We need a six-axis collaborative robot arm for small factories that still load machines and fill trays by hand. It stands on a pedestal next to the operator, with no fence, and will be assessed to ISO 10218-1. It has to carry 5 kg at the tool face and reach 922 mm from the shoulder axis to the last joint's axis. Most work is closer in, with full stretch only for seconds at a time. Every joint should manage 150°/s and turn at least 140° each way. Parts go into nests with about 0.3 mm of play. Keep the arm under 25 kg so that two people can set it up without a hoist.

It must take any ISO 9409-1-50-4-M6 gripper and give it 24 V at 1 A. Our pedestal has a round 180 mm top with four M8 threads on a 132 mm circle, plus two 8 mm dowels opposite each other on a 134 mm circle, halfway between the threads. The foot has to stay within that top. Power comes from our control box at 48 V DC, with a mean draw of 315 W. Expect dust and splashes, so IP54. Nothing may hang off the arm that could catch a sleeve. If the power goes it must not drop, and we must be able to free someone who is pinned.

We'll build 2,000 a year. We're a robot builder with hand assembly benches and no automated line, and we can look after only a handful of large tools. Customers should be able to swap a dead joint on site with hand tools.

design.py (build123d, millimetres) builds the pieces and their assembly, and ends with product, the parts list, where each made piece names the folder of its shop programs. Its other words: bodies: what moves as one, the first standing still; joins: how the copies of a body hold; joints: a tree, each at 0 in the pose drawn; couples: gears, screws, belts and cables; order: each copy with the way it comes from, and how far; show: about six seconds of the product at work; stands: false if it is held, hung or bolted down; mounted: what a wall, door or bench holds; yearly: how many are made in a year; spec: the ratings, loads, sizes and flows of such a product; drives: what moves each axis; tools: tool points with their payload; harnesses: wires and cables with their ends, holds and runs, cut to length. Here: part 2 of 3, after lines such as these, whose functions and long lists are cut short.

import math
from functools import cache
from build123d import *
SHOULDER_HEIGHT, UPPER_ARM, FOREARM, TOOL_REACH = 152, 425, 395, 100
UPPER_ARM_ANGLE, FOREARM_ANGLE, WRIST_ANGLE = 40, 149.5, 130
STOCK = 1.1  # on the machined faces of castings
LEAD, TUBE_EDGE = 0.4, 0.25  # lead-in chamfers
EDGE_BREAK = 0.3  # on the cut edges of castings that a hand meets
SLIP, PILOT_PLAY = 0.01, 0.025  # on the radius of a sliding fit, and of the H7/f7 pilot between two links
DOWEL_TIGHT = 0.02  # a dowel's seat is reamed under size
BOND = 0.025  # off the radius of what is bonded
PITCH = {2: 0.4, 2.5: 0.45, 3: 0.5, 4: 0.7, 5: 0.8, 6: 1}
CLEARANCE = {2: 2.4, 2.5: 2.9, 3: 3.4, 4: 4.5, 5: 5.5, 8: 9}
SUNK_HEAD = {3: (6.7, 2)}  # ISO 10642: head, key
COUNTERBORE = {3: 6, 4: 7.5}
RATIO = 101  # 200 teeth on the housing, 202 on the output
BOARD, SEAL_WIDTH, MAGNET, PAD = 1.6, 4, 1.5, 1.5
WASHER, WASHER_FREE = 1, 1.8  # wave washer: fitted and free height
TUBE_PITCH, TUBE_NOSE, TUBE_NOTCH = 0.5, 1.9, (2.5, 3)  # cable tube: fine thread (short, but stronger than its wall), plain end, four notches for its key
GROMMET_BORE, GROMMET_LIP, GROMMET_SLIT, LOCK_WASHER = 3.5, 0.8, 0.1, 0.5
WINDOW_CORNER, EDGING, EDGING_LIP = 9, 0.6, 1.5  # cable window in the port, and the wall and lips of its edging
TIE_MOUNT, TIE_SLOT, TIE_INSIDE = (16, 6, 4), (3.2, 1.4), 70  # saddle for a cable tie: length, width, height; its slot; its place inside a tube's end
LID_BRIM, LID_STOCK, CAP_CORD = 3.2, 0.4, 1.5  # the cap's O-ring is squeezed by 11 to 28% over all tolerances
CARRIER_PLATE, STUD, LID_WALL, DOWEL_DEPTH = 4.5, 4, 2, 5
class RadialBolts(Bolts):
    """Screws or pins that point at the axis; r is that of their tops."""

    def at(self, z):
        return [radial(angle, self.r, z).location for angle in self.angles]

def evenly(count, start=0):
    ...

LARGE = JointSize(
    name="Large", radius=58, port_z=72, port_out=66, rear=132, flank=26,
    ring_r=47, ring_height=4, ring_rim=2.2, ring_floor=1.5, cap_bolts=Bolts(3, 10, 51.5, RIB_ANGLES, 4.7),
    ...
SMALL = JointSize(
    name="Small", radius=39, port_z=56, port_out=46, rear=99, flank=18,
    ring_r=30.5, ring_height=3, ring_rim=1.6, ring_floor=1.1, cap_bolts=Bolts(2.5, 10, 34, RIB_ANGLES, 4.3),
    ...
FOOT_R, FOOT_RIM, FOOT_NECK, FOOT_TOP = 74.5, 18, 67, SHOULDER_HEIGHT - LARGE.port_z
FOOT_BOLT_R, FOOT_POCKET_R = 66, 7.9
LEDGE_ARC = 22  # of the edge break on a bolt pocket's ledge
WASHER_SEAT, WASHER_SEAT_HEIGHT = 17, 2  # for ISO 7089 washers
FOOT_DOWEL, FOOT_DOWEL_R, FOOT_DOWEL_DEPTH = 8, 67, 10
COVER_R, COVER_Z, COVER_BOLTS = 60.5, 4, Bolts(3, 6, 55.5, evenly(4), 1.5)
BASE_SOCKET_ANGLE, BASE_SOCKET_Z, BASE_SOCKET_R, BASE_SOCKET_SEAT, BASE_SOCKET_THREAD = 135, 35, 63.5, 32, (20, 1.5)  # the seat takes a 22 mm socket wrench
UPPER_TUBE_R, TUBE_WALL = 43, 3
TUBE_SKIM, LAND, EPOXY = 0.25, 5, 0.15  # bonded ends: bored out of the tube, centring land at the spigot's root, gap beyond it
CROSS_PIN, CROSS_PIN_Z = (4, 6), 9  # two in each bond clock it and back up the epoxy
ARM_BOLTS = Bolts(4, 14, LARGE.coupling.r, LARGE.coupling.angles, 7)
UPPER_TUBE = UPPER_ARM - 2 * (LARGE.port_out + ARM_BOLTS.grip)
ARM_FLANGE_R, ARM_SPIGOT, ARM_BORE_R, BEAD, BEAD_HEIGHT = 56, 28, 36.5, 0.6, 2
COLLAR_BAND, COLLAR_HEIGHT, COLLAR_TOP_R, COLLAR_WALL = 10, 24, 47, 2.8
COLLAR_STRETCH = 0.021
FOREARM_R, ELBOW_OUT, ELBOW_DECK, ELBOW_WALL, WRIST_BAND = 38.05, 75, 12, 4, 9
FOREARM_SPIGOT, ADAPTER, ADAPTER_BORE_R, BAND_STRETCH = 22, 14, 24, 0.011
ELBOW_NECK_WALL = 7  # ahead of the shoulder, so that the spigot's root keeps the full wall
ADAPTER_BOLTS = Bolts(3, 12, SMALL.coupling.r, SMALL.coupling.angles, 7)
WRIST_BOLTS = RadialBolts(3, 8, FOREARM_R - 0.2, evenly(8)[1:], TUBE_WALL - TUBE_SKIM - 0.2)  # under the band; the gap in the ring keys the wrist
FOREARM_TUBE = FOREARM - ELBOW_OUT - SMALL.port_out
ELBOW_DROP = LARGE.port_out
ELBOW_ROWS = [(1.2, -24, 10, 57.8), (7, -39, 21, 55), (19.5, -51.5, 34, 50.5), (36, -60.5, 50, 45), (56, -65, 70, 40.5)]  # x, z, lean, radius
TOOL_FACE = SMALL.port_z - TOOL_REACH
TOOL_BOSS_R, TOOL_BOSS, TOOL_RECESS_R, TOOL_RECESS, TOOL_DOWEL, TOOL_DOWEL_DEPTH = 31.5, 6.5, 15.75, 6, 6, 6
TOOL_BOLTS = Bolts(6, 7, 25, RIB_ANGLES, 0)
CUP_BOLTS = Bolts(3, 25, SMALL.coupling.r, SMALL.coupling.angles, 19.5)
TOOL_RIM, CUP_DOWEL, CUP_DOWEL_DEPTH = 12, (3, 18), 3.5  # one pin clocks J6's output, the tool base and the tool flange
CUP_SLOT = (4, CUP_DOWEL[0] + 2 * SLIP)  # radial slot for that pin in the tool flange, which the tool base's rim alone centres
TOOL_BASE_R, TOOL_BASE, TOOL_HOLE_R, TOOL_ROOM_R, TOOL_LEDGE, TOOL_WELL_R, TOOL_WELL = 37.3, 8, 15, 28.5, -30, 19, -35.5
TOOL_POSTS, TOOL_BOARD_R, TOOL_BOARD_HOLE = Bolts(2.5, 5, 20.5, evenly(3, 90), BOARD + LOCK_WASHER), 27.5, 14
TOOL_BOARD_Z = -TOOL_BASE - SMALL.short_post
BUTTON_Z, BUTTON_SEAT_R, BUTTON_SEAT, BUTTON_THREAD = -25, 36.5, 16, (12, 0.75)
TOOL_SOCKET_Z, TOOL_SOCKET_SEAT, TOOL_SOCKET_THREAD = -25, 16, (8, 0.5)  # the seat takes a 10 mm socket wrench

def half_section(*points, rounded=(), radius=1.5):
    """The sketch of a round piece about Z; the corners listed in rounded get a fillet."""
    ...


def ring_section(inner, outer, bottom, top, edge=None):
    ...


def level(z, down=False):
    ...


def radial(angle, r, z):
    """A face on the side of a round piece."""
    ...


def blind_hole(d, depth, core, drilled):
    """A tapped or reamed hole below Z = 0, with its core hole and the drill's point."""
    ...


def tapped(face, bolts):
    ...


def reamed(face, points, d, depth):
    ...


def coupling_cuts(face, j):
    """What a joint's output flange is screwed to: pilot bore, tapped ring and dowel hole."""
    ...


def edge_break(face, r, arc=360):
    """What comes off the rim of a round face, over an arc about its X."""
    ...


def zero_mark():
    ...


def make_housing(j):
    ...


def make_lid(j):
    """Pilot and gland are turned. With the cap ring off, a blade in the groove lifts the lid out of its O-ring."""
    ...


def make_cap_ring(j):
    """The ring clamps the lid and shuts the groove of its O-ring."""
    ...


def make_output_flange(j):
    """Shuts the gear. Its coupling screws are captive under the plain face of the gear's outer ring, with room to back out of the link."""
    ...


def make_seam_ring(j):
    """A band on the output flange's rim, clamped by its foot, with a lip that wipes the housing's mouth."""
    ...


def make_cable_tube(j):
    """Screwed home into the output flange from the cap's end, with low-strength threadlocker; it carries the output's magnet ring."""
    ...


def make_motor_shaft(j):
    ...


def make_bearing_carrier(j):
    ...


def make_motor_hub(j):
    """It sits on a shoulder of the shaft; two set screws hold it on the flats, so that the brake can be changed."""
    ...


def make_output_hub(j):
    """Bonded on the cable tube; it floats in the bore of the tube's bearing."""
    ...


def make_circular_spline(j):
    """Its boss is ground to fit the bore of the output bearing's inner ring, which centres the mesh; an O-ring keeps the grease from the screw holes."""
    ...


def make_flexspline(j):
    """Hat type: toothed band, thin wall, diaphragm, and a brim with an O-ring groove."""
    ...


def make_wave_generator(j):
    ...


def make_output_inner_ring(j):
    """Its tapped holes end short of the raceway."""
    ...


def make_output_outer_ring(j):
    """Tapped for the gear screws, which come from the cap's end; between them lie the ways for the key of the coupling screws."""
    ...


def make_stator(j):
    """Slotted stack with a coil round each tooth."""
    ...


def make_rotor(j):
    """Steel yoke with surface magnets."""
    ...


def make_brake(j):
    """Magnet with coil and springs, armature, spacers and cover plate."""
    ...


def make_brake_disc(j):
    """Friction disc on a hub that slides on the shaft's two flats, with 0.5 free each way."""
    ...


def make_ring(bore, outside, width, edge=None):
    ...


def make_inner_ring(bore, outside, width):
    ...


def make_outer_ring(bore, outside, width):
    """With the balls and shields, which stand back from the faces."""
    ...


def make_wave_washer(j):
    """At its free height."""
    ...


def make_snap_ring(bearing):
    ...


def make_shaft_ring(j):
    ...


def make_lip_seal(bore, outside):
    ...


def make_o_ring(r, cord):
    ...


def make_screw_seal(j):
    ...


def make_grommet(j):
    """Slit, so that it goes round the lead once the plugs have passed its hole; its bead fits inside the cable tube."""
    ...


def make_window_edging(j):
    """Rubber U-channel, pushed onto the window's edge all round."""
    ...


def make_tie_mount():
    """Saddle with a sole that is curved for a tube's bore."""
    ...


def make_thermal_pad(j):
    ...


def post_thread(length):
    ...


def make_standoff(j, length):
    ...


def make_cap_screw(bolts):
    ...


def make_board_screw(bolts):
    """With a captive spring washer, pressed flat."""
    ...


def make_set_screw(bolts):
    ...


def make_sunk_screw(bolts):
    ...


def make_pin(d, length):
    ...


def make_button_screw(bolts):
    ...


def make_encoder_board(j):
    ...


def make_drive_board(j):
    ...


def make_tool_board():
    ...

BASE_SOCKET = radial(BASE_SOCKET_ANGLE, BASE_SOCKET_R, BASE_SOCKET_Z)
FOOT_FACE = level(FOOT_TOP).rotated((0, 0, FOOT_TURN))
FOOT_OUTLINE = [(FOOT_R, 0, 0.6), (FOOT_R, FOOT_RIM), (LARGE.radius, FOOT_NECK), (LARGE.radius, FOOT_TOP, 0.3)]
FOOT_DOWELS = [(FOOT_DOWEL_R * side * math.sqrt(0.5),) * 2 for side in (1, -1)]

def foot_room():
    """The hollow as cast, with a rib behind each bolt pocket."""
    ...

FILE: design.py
def make_foot():
    with BuildPart() as foot:
        revolve(half_section((0, COVER_Z), (COVER_R, COVER_Z), (COVER_R, 0), *FOOT_OUTLINE, (0, FOOT_TOP)))
        add(foot_room(), mode=Mode.SUBTRACT)
        with BuildSketch(level(FOOT_RIM)):  # vee pockets over the bolts
            with PolarLocations(FOOT_BOLT_R + (20 - FOOT_POCKET_R) * math.sqrt(2), 4):
                RectangleRounded(40, 40, FOOT_POCKET_R, rotation=45)
        extrude(amount=FOOT_TOP, mode=Mode.SUBTRACT)
        with BuildSketch(level(FOOT_RIM)):
            with PolarLocations(FOOT_BOLT_R, 4):
                Circle(WASHER_SEAT / 2)
        extrude(amount=WASHER_SEAT_HEIGHT, mode=Mode.SUBTRACT)
        with Locations(level(FOOT_RIM)):
            with PolarLocations(FOOT_BOLT_R, 4):
                CounterSinkHole(CLEARANCE[8] / 2, CLEARANCE[8] / 2 + EDGE_BREAK, FOOT_RIM, 90)
        add([edge_break(level(FOOT_RIM).rotated((0, 0, angle)), FOOT_R, LEDGE_ARC) for angle in evenly(4)], mode=Mode.SUBTRACT)
        add([*coupling_cuts(FOOT_FACE, LARGE), *tapped(level(COVER_Z, down=True), COVER_BOLTS)], mode=Mode.SUBTRACT)
        add(reamed(level(0, down=True), [(x, -y) for x, y in FOOT_DOWELS], FOOT_DOWEL, FOOT_DOWEL_DEPTH), mode=Mode.SUBTRACT)
        with Locations(BASE_SOCKET.offset(12)):
            CounterBoreHole(BASE_SOCKET_THREAD[0] / 2, BASE_SOCKET_SEAT / 2, 12, 30)
    return foot.part


def make_foot_cover():
    with BuildPart() as cover:
        with BuildSketch():
            Circle(COVER_R - 0.6)
            with Locations(*COVER_BOLTS.points):
                Circle(CLEARANCE[COVER_BOLTS.d] / 2, mode=Mode.SUBTRACT)
        extrude(amount=COVER_BOLTS.grip)
    return cover.part


def make_socket(thread, inside, outside, pins):
    """Round panel socket: threaded tail, hexagon, and a shell round the contacts."""
    r = thread[0] / 2
    with BuildPart() as socket:
        revolve(half_section((0, -inside), (r, -inside, LEAD), (r, outside, LEAD), (r - 1, outside), (r - 1, outside - 1.5), (0, outside - 1.5)))
        with BuildSketch():
            RegularPolygon(r + 1, 6, major_radius=False)
        extrude(amount=3)
        with Locations((0, 0, outside)):
            with PolarLocations(r / 2, pins):
                Hole(r / 10, 5)
    return socket.part


# ---- Arm tubes
def tube_seat(r):
    return r - TUBE_WALL + TUBE_SKIM


def cross_pins(r):
    return RadialBolts(*CROSS_PIN, r - 0.1, (90, 270), 0)


def spigot_outline(r, z, length):
    """What is bonded into a tube of radius r, from the root to the tip."""
    seat_r = tube_seat(r)
    return [(seat_r - BOND, z), (seat_r - BOND, z + LAND), (seat_r - EPOXY, z + LAND + EPOXY - BOND), (seat_r - EPOXY, z + length, LEAD)]


def tube_mouth(r, depth):
    """A tube's bored end, for a spigot of this length."""
    return [(tube_seat(r), 0, TUBE_EDGE), (tube_seat(r), depth + 1), (r - TUBE_WALL, depth + 1.5)]


def arm_tube(r, length, spigots, pins):
    """Bored at both ends for spigots of these lengths, and reamed for cross pins at these heights."""
    near, far = (tube_mouth(r, depth) for depth in spigots)
    with BuildPart() as tube:
        revolve(half_section((r, 0, TUBE_EDGE), (r, length, TUBE_EDGE), *[(x, length - z, *edge) for x, z, *edge in far], *near[::-1]))
        with Locations(*[place for z in pins for place in cross_pins(r).at(z)]):
            Hole(CROSS_PIN[0] / 2 + SLIP, CROSS_PIN[1])
    return tube.part


# ---- Upper arm
UPPER_PINS = (CROSS_PIN_Z, UPPER_TUBE - CROSS_PIN_Z)


def arm_flange_outline():
    thick = ARM_BOLTS.grip
    outside = [(LARGE.pilot_r - PILOT_PLAY, -LARGE.spigot, LEAD), (LARGE.pilot_r - PILOT_PLAY, 0), (ARM_FLANGE_R - BEAD - 0.3, 0), (ARM_FLANGE_R - BEAD - 0.3, BEAD_HEIGHT), (ARM_FLANGE_R, BEAD_HEIGHT), (ARM_FLANGE_R, thick, 1),
               *spigot_outline(UPPER_TUBE_R, thick, ARM_SPIGOT)]
    inside = [(ARM_BORE_R, thick + ARM_SPIGOT, 0.5), (ARM_BORE_R, -LARGE.spigot, 0.5)]
    return outside, inside


def make_arm_flange():
    outside, inside = arm_flange_outline()
    with BuildPart() as flange:
        revolve(half_section(*outside, *inside))
        with Locations(*ARM_BOLTS.points):
            Hole(CLEARANCE[ARM_BOLTS.d] / 2)
        with Locations((ARM_BOLTS.r, 0)):
            Hole(LARGE.dowel[0] / 2 + SLIP)
        with Locations(*cross_pins(UPPER_TUBE_R).at(ARM_BOLTS.grip + CROSS_PIN_Z)):
            Hole((CROSS_PIN[0] - DOWEL_TIGHT) / 2, CROSS_PIN[1] + 3)
    return flange.part


def make_upper_tube():
    return arm_tube(UPPER_TUBE_R, UPPER_TUBE, (ARM_SPIGOT, ARM_SPIGOT), UPPER_PINS)


def collar_outline():
    outside = [(LARGE.radius, 0), (LARGE.radius - 0.1, COLLAR_BAND), (COLLAR_TOP_R, COLLAR_HEIGHT)]
    lip_r, band_r = (round(r * (1 - COLLAR_STRETCH), 1) for r in (UPPER_TUBE_R, ARM_FLANGE_R))
    inside = [(lip_r - 0.1, COLLAR_HEIGHT), (lip_r, COLLAR_HEIGHT - COLLAR_WALL), (COLLAR_TOP_R - 1, COLLAR_HEIGHT - COLLAR_WALL), (band_r - 0.1, COLLAR_BAND + 1.2),
              (band_r, BEAD_HEIGHT), (band_r - BEAD, BEAD_HEIGHT - 0.2), (band_r + 0.2, 0)]
    return outside, inside


def make_collar():
    """Covers the arm flange's screws; moulded under size, it is stretched over tube and rim, with its bead behind the rim."""
    outside, inside = collar_outline()
    with BuildPart() as collar:
        revolve(half_section(*outside, *inside, rounded=outside[1:], radius=1.5))
    return collar.part


# ---- Forearm
ELBOW_END = Plane((ELBOW_OUT, 0, -ELBOW_DROP), (0, 0, 1), (1, 0, 0))
FOREARM_SPIGOT_R = tube_seat(FOREARM_R) - EPOXY
ELBOW_BORE_R, ELBOW_MOUTH_R = FOREARM_SPIGOT_R - ELBOW_WALL, LARGE.pilot_r - 1.5


def elbow_sections(wall, neck_wall, end_r):
    """Circles that fan round the bend, from the joint's diameter down to the tube's."""
    rows = [(0, -ELBOW_DECK, 0, LARGE.radius), *ELBOW_ROWS, (ELBOW_OUT + STOCK, -ELBOW_DROP, 90, end_r)]
    insets = [wall] * len(ELBOW_ROWS) + [neck_wall, 0]
    return [Pos(x, 0, z) * Rot(0, -lean, 0) * Face(Wire.make_circle(r - inset)) for (x, z, lean, r), inset in zip(rows, insets)]


@cache
def elbow_skin():
    with BuildPart() as skin:
        loft(elbow_sections(0, 0, FOREARM_R))
        revolve(ring_section(0, LARGE.radius, -ELBOW_DECK, STOCK))
        with BuildSketch(ELBOW_END.offset(STOCK)):
            Circle(FOREARM_SPIGOT_R + STOCK)
        extrude(amount=FOREARM_SPIGOT)
    return skin.part


@cache
def elbow_core():
    """The hollow, with a print at each end."""
    with BuildPart() as core:
        loft(elbow_sections(ELBOW_WALL, ELBOW_NECK_WALL, ELBOW_BORE_R))
        revolve(ring_section(0, ELBOW_MOUTH_R, -ELBOW_DECK, 25))
        with BuildSketch(ELBOW_END.offset(STOCK)):
            Circle(ELBOW_BORE_R)
        extrude(amount=FOREARM_SPIGOT + 25)
    return core.part


def make_elbow():
    with BuildPart() as turned_off:
        revolve(half_section(*spigot_outline(FOREARM_R, 0, FOREARM_SPIGOT), (0, FOREARM_SPIGOT), (0, FOREARM_SPIGOT + 2), (FOREARM_R + 2, FOREARM_SPIGOT + 2), (FOREARM_R + 2, 0)))
    with BuildPart() as elbow:
        add(elbow_skin())
        add(elbow_core(), mode=Mode.SUBTRACT)
        split(bisect_by=Plane.XY, keep=Keep.BOTTOM)
        add([ELBOW_END.location * turned_off.part, *coupling_cuts(Plane.XY, LARGE)], mode=Mode.SUBTRACT)
        add([edge_break(Plane.XY, LARGE.radius), edge_break(ELBOW_END, FOREARM_R)], mode=Mode.SUBTRACT)
        with Locations(*[ELBOW_END.location * place for place in cross_pins(FOREARM_R).at(CROSS_PIN_Z)]):
            Hole((CROSS_PIN[0] - DOWEL_TIGHT) / 2, CROSS_PIN[1] + 3)
    return elbow.part


def make_forearm_tube():
    """Z runs from the wrist to the elbow."""
    d = WRIST_BOLTS.d
    with BuildPart() as tube:
        add(arm_tube(FOREARM_R, FOREARM_TUBE, (ADAPTER, FOREARM_SPIGOT), [FOREARM_TUBE - CROSS_PIN_Z]))
        with Locations(*[place * Pos(0, 0, 1) for place in WRIST_BOLTS.at(WRIST_BAND / 2)]):
            CounterSinkHole(CLEARANCE[d] / 2, SUNK_HEAD[d][0] / 2 + 1, WRIST_BOLTS.length, 90)
    return tube.part


def wrist_adapter_outline():
    seat_r = tube_seat(FOREARM_R) - PILOT_PLAY
    outside = [(SMALL.pilot_r - PILOT_PLAY, -SMALL.spigot, LEAD), (SMALL.pilot_r - PILOT_PLAY, 0), (seat_r, 0, 0.3), (seat_r, ADAPTER, 0.8)]
    inside = [(ADAPTER_BORE_R, ADAPTER, 0.5), (ADAPTER_BORE_R, -SMALL.spigot, 0.5)]
    return outside, inside


def make_wrist_adapter():
    """Screwed to J4's port, it slides into the forearm tube; the wrist comes off by the radial screws under the band."""
    outside, inside = wrist_adapter_outline()
    bolts, d = ADAPTER_BOLTS, WRIST_BOLTS.d
    hole = blind_hole(d, WRIST_BOLTS.tap_depth, d - PITCH[d], WRIST_BOLTS.drill_depth)
    with BuildPart() as adapter:
        revolve(half_section(*outside, *inside))
        with BuildSketch(level(bolts.grip)):
            with PolarLocations(bolts.r + 4, bolts.count, bolts.angles[0]):
                SlotCenterToCenter(8, COUNTERBORE[bolts.d])
        extrude(amount=ADAPTER, mode=Mode.SUBTRACT)
        with Locations(*bolts.points):
            Hole(CLEARANCE[bolts.d] / 2)
        add(reamed(level(0, down=True), [(bolts.r, 0)], SMALL.dowel[0] + 2 * SLIP, bolts.grip + 0.5), mode=Mode.SUBTRACT)
        add([place * Pos(0, 0, -WRIST_BOLTS.grip) * hole for place in WRIST_BOLTS.at(WRIST_BAND / 2)], mode=Mode.SUBTRACT)
    return adapter.part


def make_wrist_band():
    """Moulded under size, and stretched over the wrist's screws."""
    bore = round(FOREARM_R * (1 - BAND_STRETCH), 1)
    with BuildPart() as band:
        revolve(half_section((bore, 0), (SMALL.radius, 0), (SMALL.radius - 0.1, WRIST_BAND, 0.4), (bore - 0.1, WRIST_BAND)))
    return band.part


# ---- Tool end
BUTTON, TOOL_SOCKET = radial(0, BUTTON_SEAT_R, BUTTON_Z), radial(180, BUTTON_SEAT_R, TOOL_SOCKET_Z)
BUTTON_TAIL, TOOL_SOCKET_TAIL, BASE_SOCKET_TAIL = 14, 11, 12


def tool_base_outline():
    outside = [(TOOL_BASE_R - PILOT_PLAY, -TOOL_RIM, LEAD), (TOOL_BASE_R - PILOT_PLAY, 0, 0.2)]
    inside = [(SMALL.pilot_r, 0, LEAD), (SMALL.pilot_r, -SMALL.spigot - 0.5), (TOOL_HOLE_R, -SMALL.spigot - 0.5), (TOOL_HOLE_R, -TOOL_BASE), (TOOL_ROOM_R, -TOOL_BASE), (TOOL_ROOM_R, -TOOL_RIM, 0.3)]
    return outside, inside


def make_tool_base():
    """The threads in its rim take J6's coupling screws from one side and the tool flange's from the other."""
    outside, inside = tool_base_outline()
    with BuildPart() as base:
        revolve(half_section(*outside, *inside))
        for bolts in (SMALL.coupling, TOOL_POSTS):
            with Locations(*bolts.points):
                Hole(bolts.d / 2)
        with Locations((SMALL.coupling.r, 0)):
            Hole((CUP_DOWEL[0] - DOWEL_TIGHT) / 2)
    return base.part


def tool_flange_outline():
    """The recess in the tool face, the outside, and the room for the board."""
    shoulder = TOOL_FACE + TOOL_BOSS
    recess = [(0, TOOL_FACE + TOOL_RECESS), (TOOL_RECESS_R, TOOL_FACE + TOOL_RECESS), (TOOL_RECESS_R, TOOL_FACE, 0.5)]
    outside = [(TOOL_BOSS_R - SLIP, TOOL_FACE, 0.5), (TOOL_BOSS_R - SLIP, shoulder), (SMALL.radius, shoulder, 0.8), (SMALL.radius, 0, 0.3)]
    room = [(TOOL_BASE_R, 0, 0.3), (TOOL_BASE_R, -TOOL_RIM), (TOOL_ROOM_R, -TOOL_RIM, LEAD), (TOOL_ROOM_R, TOOL_LEDGE), (TOOL_WELL_R, TOOL_LEDGE, LEAD), (TOOL_WELL_R, TOOL_WELL), (0, TOOL_WELL)]
    return recess, outside, room


def make_tool_flange():
    recess, outside, room = tool_flange_outline()
    face = level(TOOL_FACE, down=True)
    with BuildPart() as flange:
        revolve(half_section(*recess, *outside, *room))
        add([*tapped(face, TOOL_BOLTS), *reamed(face, [(TOOL_BOLTS.r, 0)], TOOL_DOWEL, TOOL_DOWEL_DEPTH)], mode=Mode.SUBTRACT)
        with Locations(face):
            with Locations(*CUP_BOLTS.points):
                CounterBoreHole(CLEARANCE[CUP_BOLTS.d] / 2, COUNTERBORE[CUP_BOLTS.d] / 2, -TOOL_FACE - TOOL_RIM - CUP_BOLTS.grip)
        with BuildSketch(level(-TOOL_RIM)):
            with Locations((CUP_BOLTS.r, 0)):
                SlotOverall(*CUP_SLOT)
        extrude(amount=-CUP_DOWEL_DEPTH, mode=Mode.SUBTRACT)
        for seat, d, thread, tail in ((BUTTON, BUTTON_SEAT, BUTTON_THREAD, BUTTON_TAIL), (TOOL_SOCKET, TOOL_SOCKET_SEAT, TOOL_SOCKET_THREAD, TOOL_SOCKET_TAIL)):
            with Locations(seat.offset(5)):
                CounterBoreHole(thread[0] / 2, d / 2, 5, tail + 7)
                Hole((thread[0] - thread[1]) / 2, tail + 15)
        add(Pos(SMALL.radius, 0) * Rot(180, 0, 0) * zero_mark(), mode=Mode.SUBTRACT)
    return flange.part


def make_teach_button():
    """Flat metal push button with a lit ring."""
    r = BUTTON_THREAD[0] / 2
    with BuildPart() as button:
        revolve(half_section((0, -BUTTON_TAIL), (r, -BUTTON_TAIL, LEAD), (r, 0), (r + 1, 0), (r + 1, 1.8, 0.7), (r - 1, 1.8), (r - 1, 1.2), (r - 1.8, 1.2), (r - 1.8, 2, 0.3), (0, 2)))
    return button.part


# ---- Where the links stand
def way(angle):
    return Vector(math.cos(math.radians(angle)), 0, math.sin(math.radians(angle)))


def housing_place(j, centre, to_cap, to_port):
    return Plane(centre - to_cap * j.port_z, to_port, to_cap).location


UP, FRONT, FLIP = Vector(0, 0, 1), Vector(0, -1, 0), Rot(180, 0, 0)
ARM_OFFSET, WRIST_OFFSET = LARGE.port_z + LARGE.port_out, SMALL.port_z + SMALL.port_out
SHOULDER = UP * SHOULDER_HEIGHT + FRONT * ARM_OFFSET
ELBOW = SHOULDER + way(UPPER_ARM_ANGLE) * UPPER_ARM
WRIST_1 = ELBOW - FRONT * ARM_OFFSET + way(FOREARM_ANGLE) * FOREARM
WRIST_2 = WRIST_1 + FRONT * WRIST_OFFSET
WRIST_3 = WRIST_2 + way(WRIST_ANGLE) * WRIST_OFFSET
SIZES = [LARGE] * 3 + [SMALL] * 3
CASES = [
    housing_place(LARGE, UP * SHOULDER_HEIGHT, UP, FRONT),
    housing_place(LARGE, SHOULDER, FRONT, way(UPPER_ARM_ANGLE)),
    housing_place(LARGE, ELBOW, FRONT, -way(UPPER_ARM_ANGLE)),
    housing_place(SMALL, WRIST_1, -FRONT, -way(FOREARM_ANGLE)),
    housing_place(SMALL, WRIST_2, -way(WRIST_ANGLE), -FRONT),
    housing_place(SMALL, WRIST_3, way(WRIST_ANGLE - 90), -way(WRIST_ANGLE)),
]
PORTS = [case * j.port.location for case, j in zip(CASES, SIZES)]
ELBOW_PLACE = housing_place(LARGE, ELBOW, FRONT, way(FOREARM_ANGLE))
TOOL_PLACE = housing_place(SMALL, WRIST_3, way(WRIST_ANGLE - 90), FRONT)
TOOL_BOARD_PLACE = TOOL_PLACE * Pos(0, 0, TOOL_BOARD_Z) * Rot(0, 180, 0)
OUTPUTS = [FOOT_FACE.location, PORTS[0], ELBOW_PLACE, PORTS[4], PORTS[5], TOOL_PLACE]
TIE_MOUNTS = [port * radial(0, r - TUBE_WALL, start + z).location * FLIP
              for port, r, start, places in ((PORTS[1], UPPER_TUBE_R, ARM_BOLTS.grip, (TIE_INSIDE, UPPER_TUBE - TIE_INSIDE)), (PORTS[3], FOREARM_R, 0, (FOREARM_TUBE - TIE_INSIDE, TIE_INSIDE))) for z in places]


def each(frames, j, piece, z=0, bolts=None, turn=Location()):
    """Copies of a piece in the three joints of one size, at height z, on the axis or at each screw of a ring."""
    spots = bolts.at(z) if bolts else [Pos(0, 0, z)]
    return [frame * spot * turn * piece for frame, size in zip(frames, SIZES) if size is j for spot in spots]


def grommet_pairs(j):
    grommet = make_grommet(j)
    return [copy for pair in zip(each(OUTPUTS, j, grommet, j.hub_z), each(CASES, j, grommet, j.encoder_z + BOARD, turn=FLIP)) for copy in pair]


def dowels(frames, j, size):
    pin = make_pin(*size)
    return [frame * Pos(j.coupling.r, 0, j.spline_z - size[1]) * pin for frame in frames]


def bond_pins(r, *ends):
    pin = make_pin(*CROSS_PIN)
    return [end * place * FLIP * pin for end in ends for place in cross_pins(r).at(CROSS_PIN_Z)]


if __name__ == "__main__":
    arm_flange, collar, arm_screw, adapter_screw, wrist_screw = make_arm_flange(), make_collar(), make_cap_screw(ARM_BOLTS), make_cap_screw(ADAPTER_BOLTS), make_sunk_screw(WRIST_BOLTS)
    cover_screw, cup_screw, tool_post, tool_board_screw = make_button_screw(COVER_BOLTS), make_cap_screw(CUP_BOLTS), make_standoff(SMALL, SMALL.short_post), make_board_screw(TOOL_POSTS)
    tie_mount = make_tie_mount()
    assembly = Compound(children=[
        Location() * make_foot(),  # Foot-1
        Pos(0, 0, COVER_Z - COVER_BOLTS.grip) * make_foot_cover(),  # Foot cover-1
        *[spot * FLIP * cover_screw for spot in COVER_BOLTS.at(COVER_Z - COVER_BOLTS.grip)],  # Foot cover screw
        BASE_SOCKET.location * make_socket(BASE_SOCKET_THREAD, BASE_SOCKET_TAIL, 16, 10),  # Base socket-1
        *[port * arm_flange for port in PORTS[1:3]],  # Arm flange
        *[port * spot * arm_screw for port in PORTS[1:3] for spot in ARM_BOLTS.at(ARM_BOLTS.grip)],  # Arm screw
        *[port * collar for port in PORTS[1:3]],  # Collar
        PORTS[1] * Pos(0, 0, ARM_BOLTS.grip) * make_upper_tube(),  # Upper tube-1
        *bond_pins(UPPER_TUBE_R, *[port * Pos(0, 0, ARM_BOLTS.grip) for port in PORTS[1:3]]),  # Arm pin
        ELBOW_PLACE * make_elbow(),  # Elbow-1
        PORTS[3] * make_forearm_tube(),  # Forearm tube-1
        *bond_pins(FOREARM_R, ELBOW_PLACE * ELBOW_END.location),  # Elbow pin
        PORTS[3] * make_wrist_adapter(),  # Wrist adapter-1
        *[PORTS[3] * spot * adapter_screw for spot in ADAPTER_BOLTS.at(ADAPTER_BOLTS.grip)],  # Adapter screw
        *[PORTS[3] * spot * wrist_screw for spot in WRIST_BOLTS.at(WRIST_BAND / 2)],  # Wrist screw
        PORTS[3] * make_wrist_band(),  # Wrist band-1
        TOOL_PLACE * make_tool_base(),  # Tool base-1
        TOOL_PLACE * make_tool_flange(),  # Tool flange-1
        *[TOOL_PLACE * spot * FLIP * cup_screw for spot in CUP_BOLTS.at(-TOOL_RIM - CUP_BOLTS.grip)],  # Tool flange screw
        *[TOOL_PLACE * spot * FLIP * tool_post for spot in TOOL_POSTS.at(-TOOL_BASE)],  # Tool standoff
        TOOL_BOARD_PLACE * make_tool_board(),  # Tool board-1
        *[TOOL_BOARD_PLACE * spot * tool_board_screw for spot in TOOL_POSTS.at(BOARD)],  # Tool board screw
        TOOL_PLACE * BUTTON.location * make_teach_button(),  # Teach button-1
        TOOL_PLACE * TOOL_SOCKET.location * make_socket(TOOL_SOCKET_THREAD, TOOL_SOCKET_TAIL, 9, 8),  # Tool socket-1
        *dowels([OUTPUTS[0], *PORTS[:3], ELBOW_PLACE], LARGE, LARGE.dowel),  # Large dowel
        *dowels(PORTS[3:], SMALL, SMALL.dowel),  # Small dowel
        *dowels([TOOL_PLACE], SMALL, CUP_DOWEL),  # Tool dowel
        *grommet_pairs(LARGE),  # Large grommet
        *grommet_pairs(SMALL),  # Small grommet
        *[place * tie_mount for place in TIE_MOUNTS],  # Tie mount
        *each(CASES, LARGE, make_housing(LARGE)),  # Large housing
        *each(CASES, LARGE, make_window_edging(LARGE)),  # Large window edging
        *each(CASES, LARGE, make_lid(LARGE)),  # Large lid
        *each(CASES, LARGE, make_o_ring(LARGE.lid_r - 0.4 * CAP_CORD, CAP_CORD), LARGE.rear - 0.8 * CAP_CORD),  # Large cap O-ring
        *each(CASES, LARGE, make_screw_seal(LARGE), LARGE.lid_z - LARGE.screw_seal_seat[1] / 2, LARGE.cap_bolts),  # Large screw O-ring
        *each(CASES, LARGE, make_cap_ring(LARGE), LARGE.rear),  # Large cap ring
        *each(CASES, LARGE, make_button_screw(LARGE.cap_bolts), LARGE.rear + LARGE.ring_floor, LARGE.cap_bolts),  # Large cap screw
        *each(OUTPUTS, LARGE, make_output_flange(LARGE)),  # Large output flange
        *each(OUTPUTS, LARGE, make_cap_screw(LARGE.coupling), LARGE.coupling.grip, LARGE.coupling),  # Large coupling screw
        *each(OUTPUTS, LARGE, make_seam_ring(LARGE)),  # Large seam ring
        *each(OUTPUTS, LARGE, make_lip_seal(*LARGE.output_seal), LARGE.seal_z),  # Large output seal
        *each(OUTPUTS, LARGE, make_cable_tube(LARGE), LARGE.tube_z),  # Large cable tube
        *each(OUTPUTS, LARGE, make_circular_spline(LARGE)),  # Large circular spline
        *each(OUTPUTS, LARGE, make_o_ring(LARGE.flange_ring_r, LARGE.screw_cord), LARGE.spline_z + 0.4 * LARGE.screw_cord),  # Large flange O-ring
        *each(OUTPUTS, LARGE, make_output_inner_ring(LARGE)),  # Large output bearing inner
        *each(OUTPUTS, LARGE, make_cap_screw(LARGE.spline_bolts), 0, LARGE.spline_bolts, FLIP),  # Large spline screw
        *each(OUTPUTS, LARGE, make_output_hub(LARGE)),  # Large output hub
        *each(OUTPUTS, LARGE, make_ring(*LARGE.output_ring, MAGNET, 0.3), LARGE.magnet_z),  # Large output encoder ring
        *each(CASES, LARGE, make_output_outer_ring(LARGE)),  # Large output bearing outer
        *each(CASES, LARGE, make_flexspline(LARGE)),  # Large flexspline
        *each(CASES, LARGE, make_o_ring(LARGE.gear_ring_r, LARGE.cord), LARGE.web_z - 0.4 * LARGE.cord),  # Large gear O-ring
        *each(CASES, LARGE, make_cap_screw(LARGE.gear_bolts), LARGE.gear_head_z, LARGE.gear_bolts),  # Large gear screw
        *each(CASES, LARGE, make_wave_generator(LARGE)),  # Large wave generator
        *each(CASES, LARGE, make_cap_screw(LARGE.cam_bolts), LARGE.cam_z, LARGE.cam_bolts, FLIP),  # Large cam screw
        *each(CASES, LARGE, make_motor_shaft(LARGE)),  # Large motor shaft
        *each(CASES, LARGE, make_lip_seal(*LARGE.shaft_seal), LARGE.web_z + SEAL_WIDTH, turn=FLIP),  # Large shaft seal
        *each(CASES, LARGE, make_inner_ring(*LARGE.front_bearing), LARGE.front_z),  # Large front bearing inner
        *each(CASES, LARGE, make_outer_ring(*LARGE.front_bearing), LARGE.front_z),  # Large front bearing outer
        *each(CASES, LARGE, make_snap_ring(LARGE.front_bearing), LARGE.front_clip_z),  # Large front snap ring
        *each(CASES, LARGE, make_shaft_ring(LARGE), LARGE.shaft_clip_z),  # Large shaft snap ring
        *each(CASES, LARGE, make_stator(LARGE)),  # Large stator
        *each(CASES, LARGE, make_rotor(LARGE)),  # Large rotor
        *each(CASES, LARGE, make_inner_ring(*LARGE.rear_bearing), LARGE.rear_z),  # Large rear bearing inner
        *each(CASES, LARGE, make_outer_ring(*LARGE.rear_bearing), LARGE.rear_z),  # Large rear bearing outer
        *each(CASES, LARGE, make_wave_washer(LARGE), LARGE.washer_z),  # Large wave washer
        *each(CASES, LARGE, make_snap_ring(LARGE.rear_bearing), LARGE.clip_z),  # Large snap ring
        *each(CASES, LARGE, make_bearing_carrier(LARGE)),  # Large bearing carrier
        *each(CASES, LARGE, make_cap_screw(LARGE.carrier_bolts), LARGE.brake_z, LARGE.carrier_bolts),  # Large carrier screw
        *each(CASES, LARGE, make_brake(LARGE)),  # Large brake
        *each(CASES, LARGE, make_brake_disc(LARGE)),  # Large brake disc
        *each(CASES, LARGE, make_cap_screw(LARGE.brake_bolts), LARGE.brake_z + LARGE.brake_bolts.grip, LARGE.brake_bolts),  # Large brake screw
        *each(CASES, LARGE, make_motor_hub(LARGE)),  # Large motor hub
        *each(CASES, LARGE, make_set_screw(LARGE.hub_screws), LARGE.hub_screw_z, LARGE.hub_screws),  # Large hub screw
        *each(CASES, LARGE, make_ring(*LARGE.motor_ring, MAGNET, 0.3), LARGE.magnet_z),  # Large motor encoder ring
        *each(CASES, LARGE, make_inner_ring(*LARGE.tube_bearing), LARGE.tube_bearing_z),  # Large tube bearing inner
        *each(CASES, LARGE, make_outer_ring(*LARGE.tube_bearing), LARGE.tube_bearing_z),  # Large tube bearing outer
        *each(CASES, LARGE, make_standoff(LARGE, LARGE.long_post), LARGE.brake_z, LARGE.posts),  # Large long standoff
        *each(CASES, LARGE, make_encoder_board(LARGE), LARGE.encoder_z),  # Large encoder board
        *each(CASES, LARGE, make_standoff(LARGE, LARGE.short_post), LARGE.encoder_z + BOARD, LARGE.posts),  # Large short standoff
        *each(CASES, LARGE, make_drive_board(LARGE), LARGE.drive_z),  # Large drive board
        *each(CASES, LARGE, make_board_screw(LARGE.posts), LARGE.drive_top, LARGE.posts),  # Large board screw
        *each(CASES, LARGE, Pos(*LARGE.pad[:2]) * make_thermal_pad(LARGE), LARGE.drive_top),  # Large thermal pad
        *each(CASES, SMALL, make_housing(SMALL)),  # Small housing
        *each(CASES, SMALL, make_window_edging(SMALL)),  # Small window edging
        *each(CASES, SMALL, make_lid(SMALL)),  # Small lid

        *each(CASES, SMALL, make_o_ring(SMALL.lid_r - 0.4 * CAP_CORD, CAP_CORD), SMALL.rear - 0.8 * CAP_CORD),  # Small cap O-ring
        *each(CASES, SMALL, make_screw_seal(SMALL), SMALL.lid_z - SMALL.screw_seal_seat[1] / 2, SMALL.cap_bolts),  # Small screw O-ring
        *each(CASES, SMALL, make_cap_ring(SMALL), SMALL.rear),  # Small cap ring
        *each(CASES, SMALL, make_button_screw(SMALL.cap_bolts), SMALL.rear + SMALL.ring_floor, SMALL.cap_bolts),  # Small cap screw
        *each(OUTPUTS, SMALL, make_output_flange(SMALL)),  # Small output flange
        *each(OUTPUTS, SMALL, make_cap_screw(SMALL.coupling), SMALL.coupling.grip, SMALL.coupling),  # Small coupling screw
        *each(OUTPUTS, SMALL, make_seam_ring(SMALL)),  # Small seam ring
        *each(OUTPUTS, SMALL, make_lip_seal(*SMALL.output_seal), SMALL.seal_z),  # Small output seal
        *each(OUTPUTS, SMALL, make_cable_tube(SMALL), SMALL.tube_z),  # Small cable tube
        *each(OUTPUTS, SMALL, make_circular_spline(SMALL)),  # Small circular spline
        *each(OUTPUTS, SMALL, make_o_ring(SMALL.flange_ring_r, SMALL.screw_cord), SMALL.spline_z + 0.4 * SMALL.screw_cord),  # Small flange O-ring
        *each(OUTPUTS, SMALL, make_output_inner_ring(SMALL)),  # Small output bearing inner
        *each(OUTPUTS, SMALL, make_cap_screw(SMALL.spline_bolts), 0, SMALL.spline_bolts, FLIP),  # Small spline screw
        *each(OUTPUTS, SMALL, make_output_hub(SMALL)),  # Small output hub
        *each(OUTPUTS, SMALL, make_ring(*SMALL.output_ring, MAGNET, 0.3), SMALL.magnet_z),  # Small output encoder ring
        *each(CASES, SMALL, make_output_outer_ring(SMALL)),  # Small output bearing outer
        *each(CASES, SMALL, make_flexspline(SMALL)),  # Small flexspline
        *each(CASES, SMALL, make_o_ring(SMALL.gear_ring_r, SMALL.cord), SMALL.web_z - 0.4 * SMALL.cord),  # Small gear O-ring
        *each(CASES, SMALL, make_cap_screw(SMALL.gear_bolts), SMALL.gear_head_z, SMALL.gear_bolts),  # Small gear screw
        *each(CASES, SMALL, make_wave_generator(SMALL)),  # Small wave generator
        *each(CASES, SMALL, make_cap_screw(SMALL.cam_bolts), SMALL.cam_z, SMALL.cam_bolts, FLIP),  # Small cam screw
        *each(CASES, SMALL, make_motor_shaft(SMALL)),  # Small motor shaft
        *each(CASES, SMALL, make_lip_seal(*SMALL.shaft_seal), SMALL.web_z + SEAL_WIDTH, turn=FLIP),  # Small shaft seal
        *each(CASES, SMALL, make_inner_ring(*SMALL.front_bearing), SMALL.front_z),  # Small front bearing inner
        *each(CASES, SMALL, make_outer_ring(*SMALL.front_bearing), SMALL.front_z),  # Small front bearing outer
        *each(CASES, SMALL, make_snap_ring(SMALL.front_bearing), SMALL.front_clip_z),  # Small front snap ring
        *each(CASES, SMALL, make_shaft_ring(SMALL), SMALL.shaft_clip_z),  # Small shaft snap ring
        *each(CASES, SMALL, make_stator(SMALL)),  # Small stator
        *each(CASES, SMALL, make_rotor(SMALL)),  # Small rotor
        *each(CASES, SMALL, make_inner_ring(*SMALL.rear_bearing), SMALL.rear_z),  # Small rear bearing inner
        *each(CASES, SMALL, make_outer_ring(*SMALL.rear_bearing), SMALL.rear_z),  # Small rear bearing outer
        *each(CASES, SMALL, make_wave_washer(SMALL), SMALL.washer_z),  # Small wave washer
        *each(CASES, SMALL, make_snap_ring(SMALL.rear_bearing), SMALL.clip_z),  # Small snap ring
        *each(CASES, SMALL, make_bearing_carrier(SMALL)),  # Small bearing carrier
        *each(CASES, SMALL, make_cap_screw(SMALL.carrier_bolts), SMALL.brake_z, SMALL.carrier_bolts),  # Small carrier screw
        *each(CASES, SMALL, make_brake(SMALL)),  # Small brake
        *each(CASES, SMALL, make_brake_disc(SMALL)),  # Small brake disc
        *each(CASES, SMALL, make_cap_screw(SMALL.brake_bolts), SMALL.brake_z + SMALL.brake_bolts.grip, SMALL.brake_bolts),  # Small brake screw
        *each(CASES, SMALL, make_motor_hub(SMALL)),  # Small motor hub
        *each(CASES, SMALL, make_set_screw(SMALL.hub_screws), SMALL.hub_screw_z, SMALL.hub_screws),  # Small hub screw
        *each(CASES, SMALL, make_ring(*SMALL.motor_ring, MAGNET, 0.3), SMALL.magnet_z),  # Small motor encoder ring
        *each(CASES, SMALL, make_inner_ring(*SMALL.tube_bearing), SMALL.tube_bearing_z),  # Small tube bearing inner
        *each(CASES, SMALL, make_outer_ring(*SMALL.tube_bearing), SMALL.tube_bearing_z),  # Small tube bearing outer
        *each(CASES, SMALL, make_standoff(SMALL, SMALL.long_post), SMALL.brake_z, SMALL.posts),  # Small long standoff
        *each(CASES, SMALL, make_encoder_board(SMALL), SMALL.encoder_z),  # Small encoder board
        *each(CASES, SMALL, make_standoff(SMALL, SMALL.short_post), SMALL.encoder_z + BOARD, SMALL.posts),  # Small short standoff
        *each(CASES, SMALL, make_drive_board(SMALL), SMALL.drive_z),  # Small drive board
        *each(CASES, SMALL, make_board_screw(SMALL.posts), SMALL.drive_top, SMALL.posts),  # Small board screw
        *each(CASES, SMALL, Pos(*SMALL.pad[:2]) * make_thermal_pad(SMALL), SMALL.drive_top),  # Small thermal pad
    ])


# ---- Pieces
WHITE, ORANGE, GREY = "#f1f1ef paint", "#ff4a26 plastic", "#b4b5b9 plastic"
CAST, DIE_CAST, WROUGHT = "aluminium A356", "aluminium A380", "aluminium 6061-T6"


def spot(frame, x=0, y=0, z=0):
    return [round(v, 3) for v in (frame * Pos(x, y, z)).position]


def heading(frame, x=0, y=0, z=0):
    return [round(v, 6) for v in (frame * Pos(x, y, z)).position - frame.position]


def thread(face, d, pitch, depth, x=0, y=0, male=False):
    return {"male": male, "d": d, "pitch": pitch, "from": spot(face.location, x, y), "to": spot(face.location, x, y, -depth)}


def threads(face, bolts):
    return [thread(face, bolts.d, PITCH[bolts.d], bolts.tap_depth, *point) for point in bolts.points]


def made(name, material, finish):
    return {name: {"folder": name.lower().replace(" ", "_"), "material": material, "finish": finish}}


def unit(name, material, finish, grams, **more):
    return {"bought": name, "material": material, "finish": finish, "grams": grams, **more}


def screw(bolts, standard="ISO4762"):
    return {"bought": f"{standard} M{bolts.d}x{bolts.length}"}


def pin(size):
    return {"bought": "ISO2338 {}x{}".format(*size)}


def board_screw(bolts):
    return {"bought": f"socket cap screw M{bolts.d} x {bolts.length} with captive spring washer", "material": "steel", "finish": "zinc steel",
            "threads": [thread(level(0), bolts.d, PITCH[bolts.d], bolts.length - LOCK_WASHER, male=True)]}


def standoff(j, length):
    d = j.posts.d
    return {"bought": f"hexagon spacer, male-female, M{d} x {length} + {STUD}", "material": "brass", "finish": "brass",
            "threads": [thread(level(0), d, PITCH[d], STUD, male=True), thread(level(length), d, PITCH[d], post_thread(length))]}


def joint_pieces(j, gear_size, motor, brake, bearings, grams):
    gear = (f"strain wave reducer, high-torque hat-type unit with sealed crossed roller bearing, size {gear_size}, 100:1, flange drilled to order before hardening: "
            f"{j.gear_bolts.count} M{j.gear_bolts.d} threads in the outer ring, {len(j.key_ways)} holes of {j.key_way} mm through ring and brim")
    motor = f"frameless servo motor {2 * j.stator_r} x {j.stack}, 48 V, {motor}"
    brake = f"spring-applied brake {2 * j.brake_r:g} x {j.brake_height}, 48 V, {brake}"
    rubber = {"material": "rubber NBR", "finish": "black rubber"}
    spring = {"material": "spring steel", "finish": "blackened steel", "flexible": True}
    bought = {
        "circular spline": unit(gear, "steel", "steel", grams["spline"]),
        "flexspline": unit(gear, "steel", "steel", grams["flexspline"]),
        "wave generator": unit(gear, "steel", "steel", grams["cam"]),
        "output bearing inner": unit(gear, "steel", "steel", grams["inner"], threads=threads(level(j.cross_z, down=True), j.spline_bolts)),
        "output bearing outer": unit(gear, "steel", "steel", grams["outer"], threads=threads(level(j.brim_z), j.gear_bolts)),
        "stator": unit(motor, "steel", "copper", grams["stator"]),
        "rotor": unit(motor, "steel", "nickel", grams["rotor"]),
        "brake": unit(brake, "steel", "blackened steel", grams["brake"]),
        "brake disc": unit(brake, "steel", "steel", grams["disc"]),
        **{f"{place} bearing {ring}": {"bought": name, "material": "steel", "finish": "steel"} for place, name in zip(("front", "rear", "tube"), bearings) for ring in ("inner", "outer")},
        "wave washer": {"bought": "wave washer for a {} mm bearing, strip {} x {}, {} waves, {} high".format(j.rear_bearing[1], *j.wave, WASHER_FREE), **spring},
        "snap ring": {"bought": f"snap ring for a {j.rear_bearing[1]} mm bore, 1.75 x 1", **spring},
        "front snap ring": {"bought": f"snap ring for a {j.front_bearing[1]} mm bore, 1.75 x 1", **spring},
        "shaft snap ring": {"bought": f"snap ring for a {j.front_bearing[0]} mm shaft, 1.5 x 0.6", **spring},
        "output seal": {"bought": "shaft seal G {}x{}x4".format(*j.output_seal), **rubber},
        "shaft seal": {"bought": "shaft seal G {}x{}x4".format(*j.shaft_seal), **rubber},
        "gear O-ring": {"bought": f"ORING {2 * j.gear_ring_r - j.cord:g}x{j.cord}"},
        "flange O-ring": {"bought": f"ORING {2 * j.flange_ring_r - j.screw_cord:g}x{j.screw_cord}"},
        "cap O-ring": {"bought": f"ORING {2 * j.lid_r - 1.8 * CAP_CORD:g}x{CAP_CORD}"},
        "screw O-ring": {"bought": f"ORING {j.cap_bolts.d}x{j.screw_cord}"},
        "motor encoder ring": {"bought": "encoder magnet ring, nonius, {} x {}".format(*j.motor_ring), "material": "ferrite", "finish": "#4a3b35 plastic"},
        "output encoder ring": {"bought": "encoder magnet ring, nonius, {} x {}".format(*j.output_ring), "material": "ferrite", "finish": "#4a3b35 plastic"},
        "thermal pad": {"bought": f"thermal pad {j.pad[2]} x {2 * j.pad[3]:g} x 2, 5 W/mK, self-adhesive", "material": "silicone", "finish": "#7fa6d6 plastic"},
        "grommet": {"bought": f"slit rubber grommet {GROMMET_BORE} x {j.grommet_hole} x {BOARD}", **rubber},
        "window edging": {"bought": f"rubber edge trim, U-channel for a 3.5 mm wall, {2 * sum(j.window) - (8 - 2 * math.pi) * WINDOW_CORNER + 3:.0f} long", **rubber},
        "long standoff": standoff(j, j.long_post), "short standoff": standoff(j, j.short_post),
        "cap screw": screw(j.cap_bolts, "ISO7380"), "coupling screw": screw(j.coupling), "spline screw": screw(j.spline_bolts), "gear screw": screw(j.gear_bolts),
        "cam screw": screw(j.cam_bolts), "carrier screw": screw(j.carrier_bolts), "brake screw": screw(j.brake_bolts), "board screw": board_screw(j.posts), "hub screw": screw(j.hub_screws, "ISO4026"),
    }
    pieces = {f"{j.name} {name}": entry for name, entry in bought.items()}
    for name, material, finish in (("housing", CAST, WHITE), ("lid", DIE_CAST, WHITE), ("cap ring", "PC-ABS", ORANGE), ("output flange", WROUGHT, "aluminium"), ("seam ring", "rubber NBR", "black rubber"),
                                   ("cable tube", "stainless steel 304", "stainless steel"), ("motor shaft", "steel C45", "steel"), ("bearing carrier", WROUGHT, "aluminium"), ("motor hub", WROUGHT, "aluminium"),
                                   ("output hub", WROUGHT, "aluminium"), ("encoder board", "FR4", "green plastic"), ("drive board", "FR4", "green plastic")):
        pieces |= made(f"{j.name} {name}", material, finish)
    pieces[f"{j.name} output flange"]["threads"] = [thread(level(j.seal_z), 2 * j.tube_r, TUBE_PITCH, j.tube_tap_depth)]
    pieces[f"{j.name} cable tube"]["threads"] = [thread(level(j.tube_thread), 2 * j.tube_r, TUBE_PITCH, j.tube_thread - TUBE_NOSE, male=True)]
    return pieces


PIECES = {
    **made("Foot", CAST, WHITE), **made("Foot cover", "aluminium 5052-H32", "aluminium"), **made("Arm flange", WROUGHT, "aluminium"), **made("Upper tube", WROUGHT, WHITE), **made("Collar", "TPE", GREY),
    **made("Elbow", CAST, WHITE), **made("Forearm tube", WROUGHT, WHITE), **made("Wrist adapter", WROUGHT, "aluminium"), **made("Tool base", WROUGHT, "aluminium"), **made("Tool flange", WROUGHT, "aluminium"),
    **made("Tool board", "FR4", "green plastic"), **made("Wrist band", "TPE", WHITE.replace("paint", "plastic")),
    "Foot cover screw": screw(COVER_BOLTS, "ISO7380"), "Arm screw": screw(ARM_BOLTS), "Adapter screw": screw(ADAPTER_BOLTS), "Wrist screw": screw(WRIST_BOLTS, "ISO10642"), "Tool flange screw": screw(CUP_BOLTS), "Tool board screw": board_screw(TOOL_POSTS),
    "Tie mount": {"bought": "bond-on cable tie mount for tubes, {} x {} x {}".format(*TIE_MOUNT), "material": "ABS", "finish": "black plastic"},
    "Tool standoff": standoff(SMALL, SMALL.short_post),
    "Large dowel": pin(LARGE.dowel), "Small dowel": pin(SMALL.dowel), "Tool dowel": pin(CUP_DOWEL), "Arm pin": pin(CROSS_PIN),
    "Elbow pin": {**pin(CROSS_PIN), "finish": WHITE},  # flush, and touched up with the tube's paint
    "Base socket": unit("round panel socket M20, 9 pins and an earth pin joined to the shell, 60 V 10 A a pin, IP67", "brass", "nickel", 45, threads=[thread(level(0), *BASE_SOCKET_THREAD, BASE_SOCKET_TAIL, male=True)]),
    "Tool socket": unit("round panel socket M8, 8 pins, 30 V 1.5 A, IP67", "brass", "nickel", 6, threads=[thread(level(0), *TOOL_SOCKET_THREAD, TOOL_SOCKET_TAIL, male=True)]),
    "Teach button": unit("push button 12 mm, IP67, with a green and blue LED ring, 3 V", "stainless steel", "stainless steel", 7, threads=[thread(level(0), *BUTTON_THREAD, BUTTON_TAIL, male=True)]),
    **joint_pieces(LARGE, 25, "400 W, 1.3 N m, 3000 rpm", "8 W, 2.5 N m", ("ball bearing 6807-2RS", "BEARING 6805", "ball bearing 6704-ZZ"),
                   dict(spline=180, flexspline=114, cam=190, inner=345, outer=490, stator=490, rotor=130, brake=350, disc=34)),
    **joint_pieces(SMALL, 14, "90 W, 0.28 N m, 3000 rpm", "4 W, 0.4 N m", ("ball bearing 6704-2RS", "BEARING 6802", "ball bearing 6701-ZZ"),
                   dict(spline=40, flexspline=47, cam=34, inner=92, outer=160, stator=114, rotor=25, brake=70, disc=6)),
}

# ---- Bodies, joints and drives
LINKS = ["base", "shoulder", "upper arm", "forearm", "wrist 1", "wrist 2", "tool"]
CASE_LINKS = ["shoulder", "upper arm", "upper arm", "forearm", "wrist 1", "wrist 2"]
OUTPUT_LINKS = ["base", "shoulder", "forearm", "wrist 1", "wrist 2", "tool"]
AXES = [UP, FRONT, FRONT, FRONT, way(WRIST_ANGLE), way(WRIST_ANGLE + 90)]
TRAVEL = [175, 175, 160, 175, 175, 175]  # to each side of the upright pose
UPRIGHT = [0, 90 - UPPER_ARM_ANGLE, UPPER_ARM_ANGLE - FOREARM_ANGLE, FOREARM_ANGLE - WRIST_ANGLE, 90, 0]
# The gear's rated torque and the controller's limit. Stretched out level with 5 kg, J2 carries 110 N m: over its rating, with 40 N m left for speeding up.
TORQUE = {LARGE: (87, 150), SMALL: (10, 28)}


def several(name, count, first=1):
    return [f"{name}-{n}" for n in range(first, first + count)]


def parts(k, *names):
    """All copies of these pieces in joint k."""
    j = SIZES[k]
    rings = {"cap screw": j.cap_bolts, "coupling screw": j.coupling, "spline screw": j.spline_bolts, "gear screw": j.gear_bolts, "cam screw": j.cam_bolts, "carrier screw": j.carrier_bolts,
             "brake screw": j.brake_bolts, "long standoff": j.posts, "short standoff": j.posts, "board screw": j.posts, "screw O-ring": j.cap_bolts, "hub screw": j.hub_screws}
    counts = [rings[name].count if name in rings else 1 for name in names]
    return [copy for name, count in zip(names, counts) for copy in several(f"{j.name} {name}", count, k % 3 * count + 1)]


def grommets(k):
    """Front and rear."""
    return several(f"{SIZES[k].name} grommet", 2, k % 3 * 2 + 1)


BODIES = {
    "base": ["Foot-1", "Foot cover-1", *several("Foot cover screw", COVER_BOLTS.count), "Base socket-1", "Large dowel-1"],
    "shoulder": ["Large dowel-2"],
    "upper arm": ["Large dowel-3", "Large dowel-4", *several("Arm flange", 2), *several("Collar", 2), *several("Arm screw", 2 * ARM_BOLTS.count), "Upper tube-1", *several("Arm pin", 4), *several("Tie mount", 2)],
    "forearm": ["Large dowel-5", "Elbow-1", "Forearm tube-1", *several("Elbow pin", 2), "Wrist adapter-1", *several("Adapter screw", ADAPTER_BOLTS.count), *several("Wrist screw", WRIST_BOLTS.count), "Wrist band-1", "Small dowel-1", *several("Tie mount", 2, 3)],
    "wrist 1": ["Small dowel-2"],
    "wrist 2": ["Small dowel-3"],
    "tool": ["Tool dowel-1", "Tool base-1", "Tool flange-1", *several("Tool flange screw", CUP_BOLTS.count), *several("Tool standoff", TOOL_POSTS.count), "Tool board-1", *several("Tool board screw", TOOL_POSTS.count), "Teach button-1", "Tool socket-1"],
}
JOINS = [
    *([flange, "Upper tube-1", "glue"] for flange in several("Arm flange", 2)),
    *([f"Arm pin-{n}", f"Arm flange-{(n + 1) // 2}", "press"] for n in range(1, 5)),
    ["Elbow-1", "Forearm tube-1", "glue"], *([copy, "Elbow-1", "press"] for copy in several("Elbow pin", 2)),
    *([copy, seat, "glue"] for copy, seat in zip(several("Tie mount", 4), ["Upper tube-1"] * 2 + ["Forearm tube-1"] * 2)),
    *([copy, seat, "press"] for copy, seat in zip([*several("Large dowel", 5), *several("Small dowel", 3), "Tool dowel-1"], ["Foot-1", *several("Large housing", 3), "Elbow-1", *several("Small housing", 3), "Tool base-1"])),
]
JOINTS, COUPLES, DRIVES = [], [], []
for k, j in enumerate(SIZES):
    name, rotor, axis = f"J{k + 1}", f"J{k + 1} rotor", {"type": "hinge", "at": spot(CASES[k], z=j.cross_z), "axis": list(AXES[k])}
    BODIES[CASE_LINKS[k]] += grommets(k)[1:] + parts(k, "housing", "window edging", "lid", "screw O-ring", "cap O-ring", "cap ring", "cap screw", "output bearing outer", "flexspline", "gear O-ring", "gear screw", "shaft seal", "front snap ring", "front bearing outer", "stator", "rear bearing outer",
                                   "wave washer", "snap ring", "bearing carrier", "carrier screw", "brake", "brake screw", "long standoff", "encoder board", "short standoff", "drive board", "board screw", "thermal pad")
    BODIES[OUTPUT_LINKS[k]] += grommets(k)[:1] + parts(k, "output flange", "coupling screw", "seam ring", "output seal", "cable tube", "circular spline", "flange O-ring", "output bearing inner", "spline screw", "output hub", "output encoder ring", "tube bearing inner")
    BODIES[rotor] = parts(k, "motor shaft", "wave generator", "cam screw", "shaft snap ring", "front bearing inner", "rotor", "rear bearing inner", "brake disc", "motor hub", "hub screw", "motor encoder ring", "tube bearing outer")
    JOINS += [[*parts(k, a, b), how] for a, b, how in (
        ("stator", "housing", "glue"), ("shaft seal", "housing", "press"), ("thermal pad", "drive board", "glue"), ("cable tube", "output flange", "glue"),
        ("output seal", "output flange", "press"), ("output hub", "cable tube", "glue"), ("output encoder ring", "output hub", "glue"),
        ("rotor", "motor shaft", "glue"), ("front bearing inner", "motor shaft", "press"), ("rear bearing inner", "motor shaft", "press"),
        ("motor encoder ring", "motor hub", "glue"), ("tube bearing outer", "motor hub", "press"))]
    JOINS += [[copy, seat, "press"] for copy, seat in zip(grommets(k), parts(k, "output flange", "encoder board"))]
    JOINTS += [{"name": name, "on": LINKS[k], "moves": LINKS[k + 1], **axis, "range": [UPRIGHT[k] - TRAVEL[k], UPRIGHT[k] + TRAVEL[k]]}, {"name": rotor, "on": CASE_LINKS[k], "moves": rotor, **axis}]
    COUPLES += [{"follows": rotor, "drive": name, "ratio": RATIO if CASE_LINKS[k] == LINKS[k] else -RATIO, "between": parts(k, "wave generator", "circular spline" if CASE_LINKS[k] == LINKS[k] else "flexspline"), "unit": True}]  # the cam bends the flexspline into the circular spline; the pair names the one on the moving link
    DRIVES += [{"joint": name, "by": parts(k, "stator", "rotor"), "rated": TORQUE[j][0], "peak": TORQUE[j][1], "speed": 180, "brake": True}]


# ---- Order of assembly
# Each joint is built, greased and run in on the bench, and joins its link closed. With the cap off, a long straight key drives the captive coupling screws
# through the ways in web and gear; they line up every 30 degrees of a large joint and every 45 of a small one, where the wrist joints have their zeros.
# A joint with a dead drive is turned there by hand, with its release button held. One that won't turn (seized gear, dead brake coil) parts at any angle from the cap's end:
# boards, cable tube and gear screws come out, housing and motor draw off with cam and flexspline, and the freed outer ring is turned until its ways meet the screws.
def put(copies, frame, side=1, travel=150):
    return {"put": copies, "from": heading(frame, z=side), "travel": travel}


def group(name, *steps):
    return {"group": name, "steps": list(steps)}


def from_outside(copies, frame, bolts):
    return [put([copy], frame * place, travel=20) for copy, place in zip(copies, bolts.at(0))]


def motor_steps(k, dowel):
    """Shaft, carrier, brake and motor encoder go into the housing as one cartridge. The gear is screwed in ahead of it, as its maker aligned it.
    The front bearing is drawn on through the flexspline by its inner ring, against the threads in the shaft's nose."""
    case, gear, shaft, carrier, hub = CASES[k], *(f"J{k + 1} {name}" for name in ("gear", "shaft", "carrier", "hub"))
    return [
        {"put": parts(k, "housing")}, put([dowel], PORTS[k], travel=20), put(parts(k, "stator"), case),
        group(gear, {"put": parts(k, "flexspline", "output bearing outer", "output bearing inner", "circular spline")}, put(parts(k, "gear O-ring"), case)),
        put([f"@{gear}"], case, -1), put(parts(k, "gear screw"), case),
        group(shaft, {"put": parts(k, "motor shaft")}, put(parts(k, "rotor"), case),
              group(carrier, {"put": parts(k, "bearing carrier")}, *(put(parts(k, *names), case, -1) for names in (["wave washer"], ["rear bearing inner", "rear bearing outer"], ["snap ring"]))),
              put([f"@{carrier}"], case), put(parts(k, "brake", "brake disc"), case), put(parts(k, "brake screw"), case),
              group(hub, {"put": parts(k, "motor hub")}, put(parts(k, "tube bearing inner", "tube bearing outer"), case), put(parts(k, "motor encoder ring"), case)),
              put([f"@{hub}"], case), *from_outside(parts(k, "hub screw"), case, SIZES[k].hub_screws)),
        put([f"@{shaft}"], case), put(parts(k, "carrier screw"), case),
        *(put(parts(k, *names), case, -1) for names in (["front bearing inner", "front bearing outer"], ["shaft snap ring"], ["front snap ring"], ["shaft seal"])),
    ]


def gear_steps(k):
    """The wave generator enters at the toothed end, and the output flange shuts the gear."""
    case, flange = CASES[k], f"J{k + 1} flange"
    return [
        *(put(parts(k, name), case, -1) for name in ("wave generator", "cam screw", "flange O-ring")),
        group(flange, {"put": parts(k, "output flange")}, put(parts(k, "output seal"), case), put(parts(k, "coupling screw"), case)),
        put([f"@{flange}"], case, -1), put(parts(k, "spline screw"), case, -1), put(parts(k, "seam ring"), case, -1, 20),
    ]


def encoder_steps(k):
    """The cable tube with the output's magnet ring, and the boards. The port lead is laid before the boards, the shaft lead before its grommets."""
    case, tube = CASES[k], f"J{k + 1} tube"
    return [
        group(tube, {"put": parts(k, "cable tube")}, put(parts(k, "output hub"), case), put(parts(k, "output encoder ring"), case)), put([f"@{tube}"], case),
        put(parts(k, "window edging"), PORTS[k], travel=30), put(parts(k, "long standoff"), case), put(parts(k, "encoder board"), case), put(grommets(k)[1:], case), put(grommets(k)[:1], case, -1, 20),
        *(put(parts(k, name), case) for name in ("short standoff", "drive board", "board screw", "thermal pad")),
    ]


def module(k, dowel, *more):
    return group(f"J{k + 1} module", *motor_steps(k, dowel), *gear_steps(k), *encoder_steps(k), *more)


def parked(ring, end, steps):
    """These steps are done with a collar or band slid back along its tube; it is pushed home by hand once the screws under it are tight."""
    return [{**step, "aside": {ring: heading(end, z=PARKED)}} for step in steps]


def arm_screws(n):
    """At the upper arm's first or second end; they are laid in beside the tube."""
    copies = several("Arm screw", ARM_BOLTS.count, (n - 1) * ARM_BOLTS.count + 1)
    return parked(f"Collar-{n}", PORTS[n], [{"put": [copy], "path": [heading(PORTS[n], z=20), heading(PORTS[n], x, y)]} for copy, (x, y) in zip(copies, ARM_BOLTS.points)])


def arm_end(n):
    """The collar goes over the tube's free end before the flange is bonded and pinned."""
    port, collar = PORTS[n], f"Collar-{n}"
    return [put([collar], port, -1), *parked(collar, port, [put([f"Arm flange-{n}"], port, -1), *from_outside(several("Arm pin", 2, 2 * n - 1), port, cross_pins(UPPER_TUBE_R))])]


def tie_mounts(first, onward):
    """They are bonded into the bare tube from its two ends, and the link's lead is tied to them."""
    return [{"put": [f"Tie mount-{n}"], "path": [heading(TIE_MOUNTS[n - 1], z=5), heading(onward, z=side * 2 * TIE_INSIDE)]} for n, side in enumerate((-1, 1), first)]


PARKED = 120
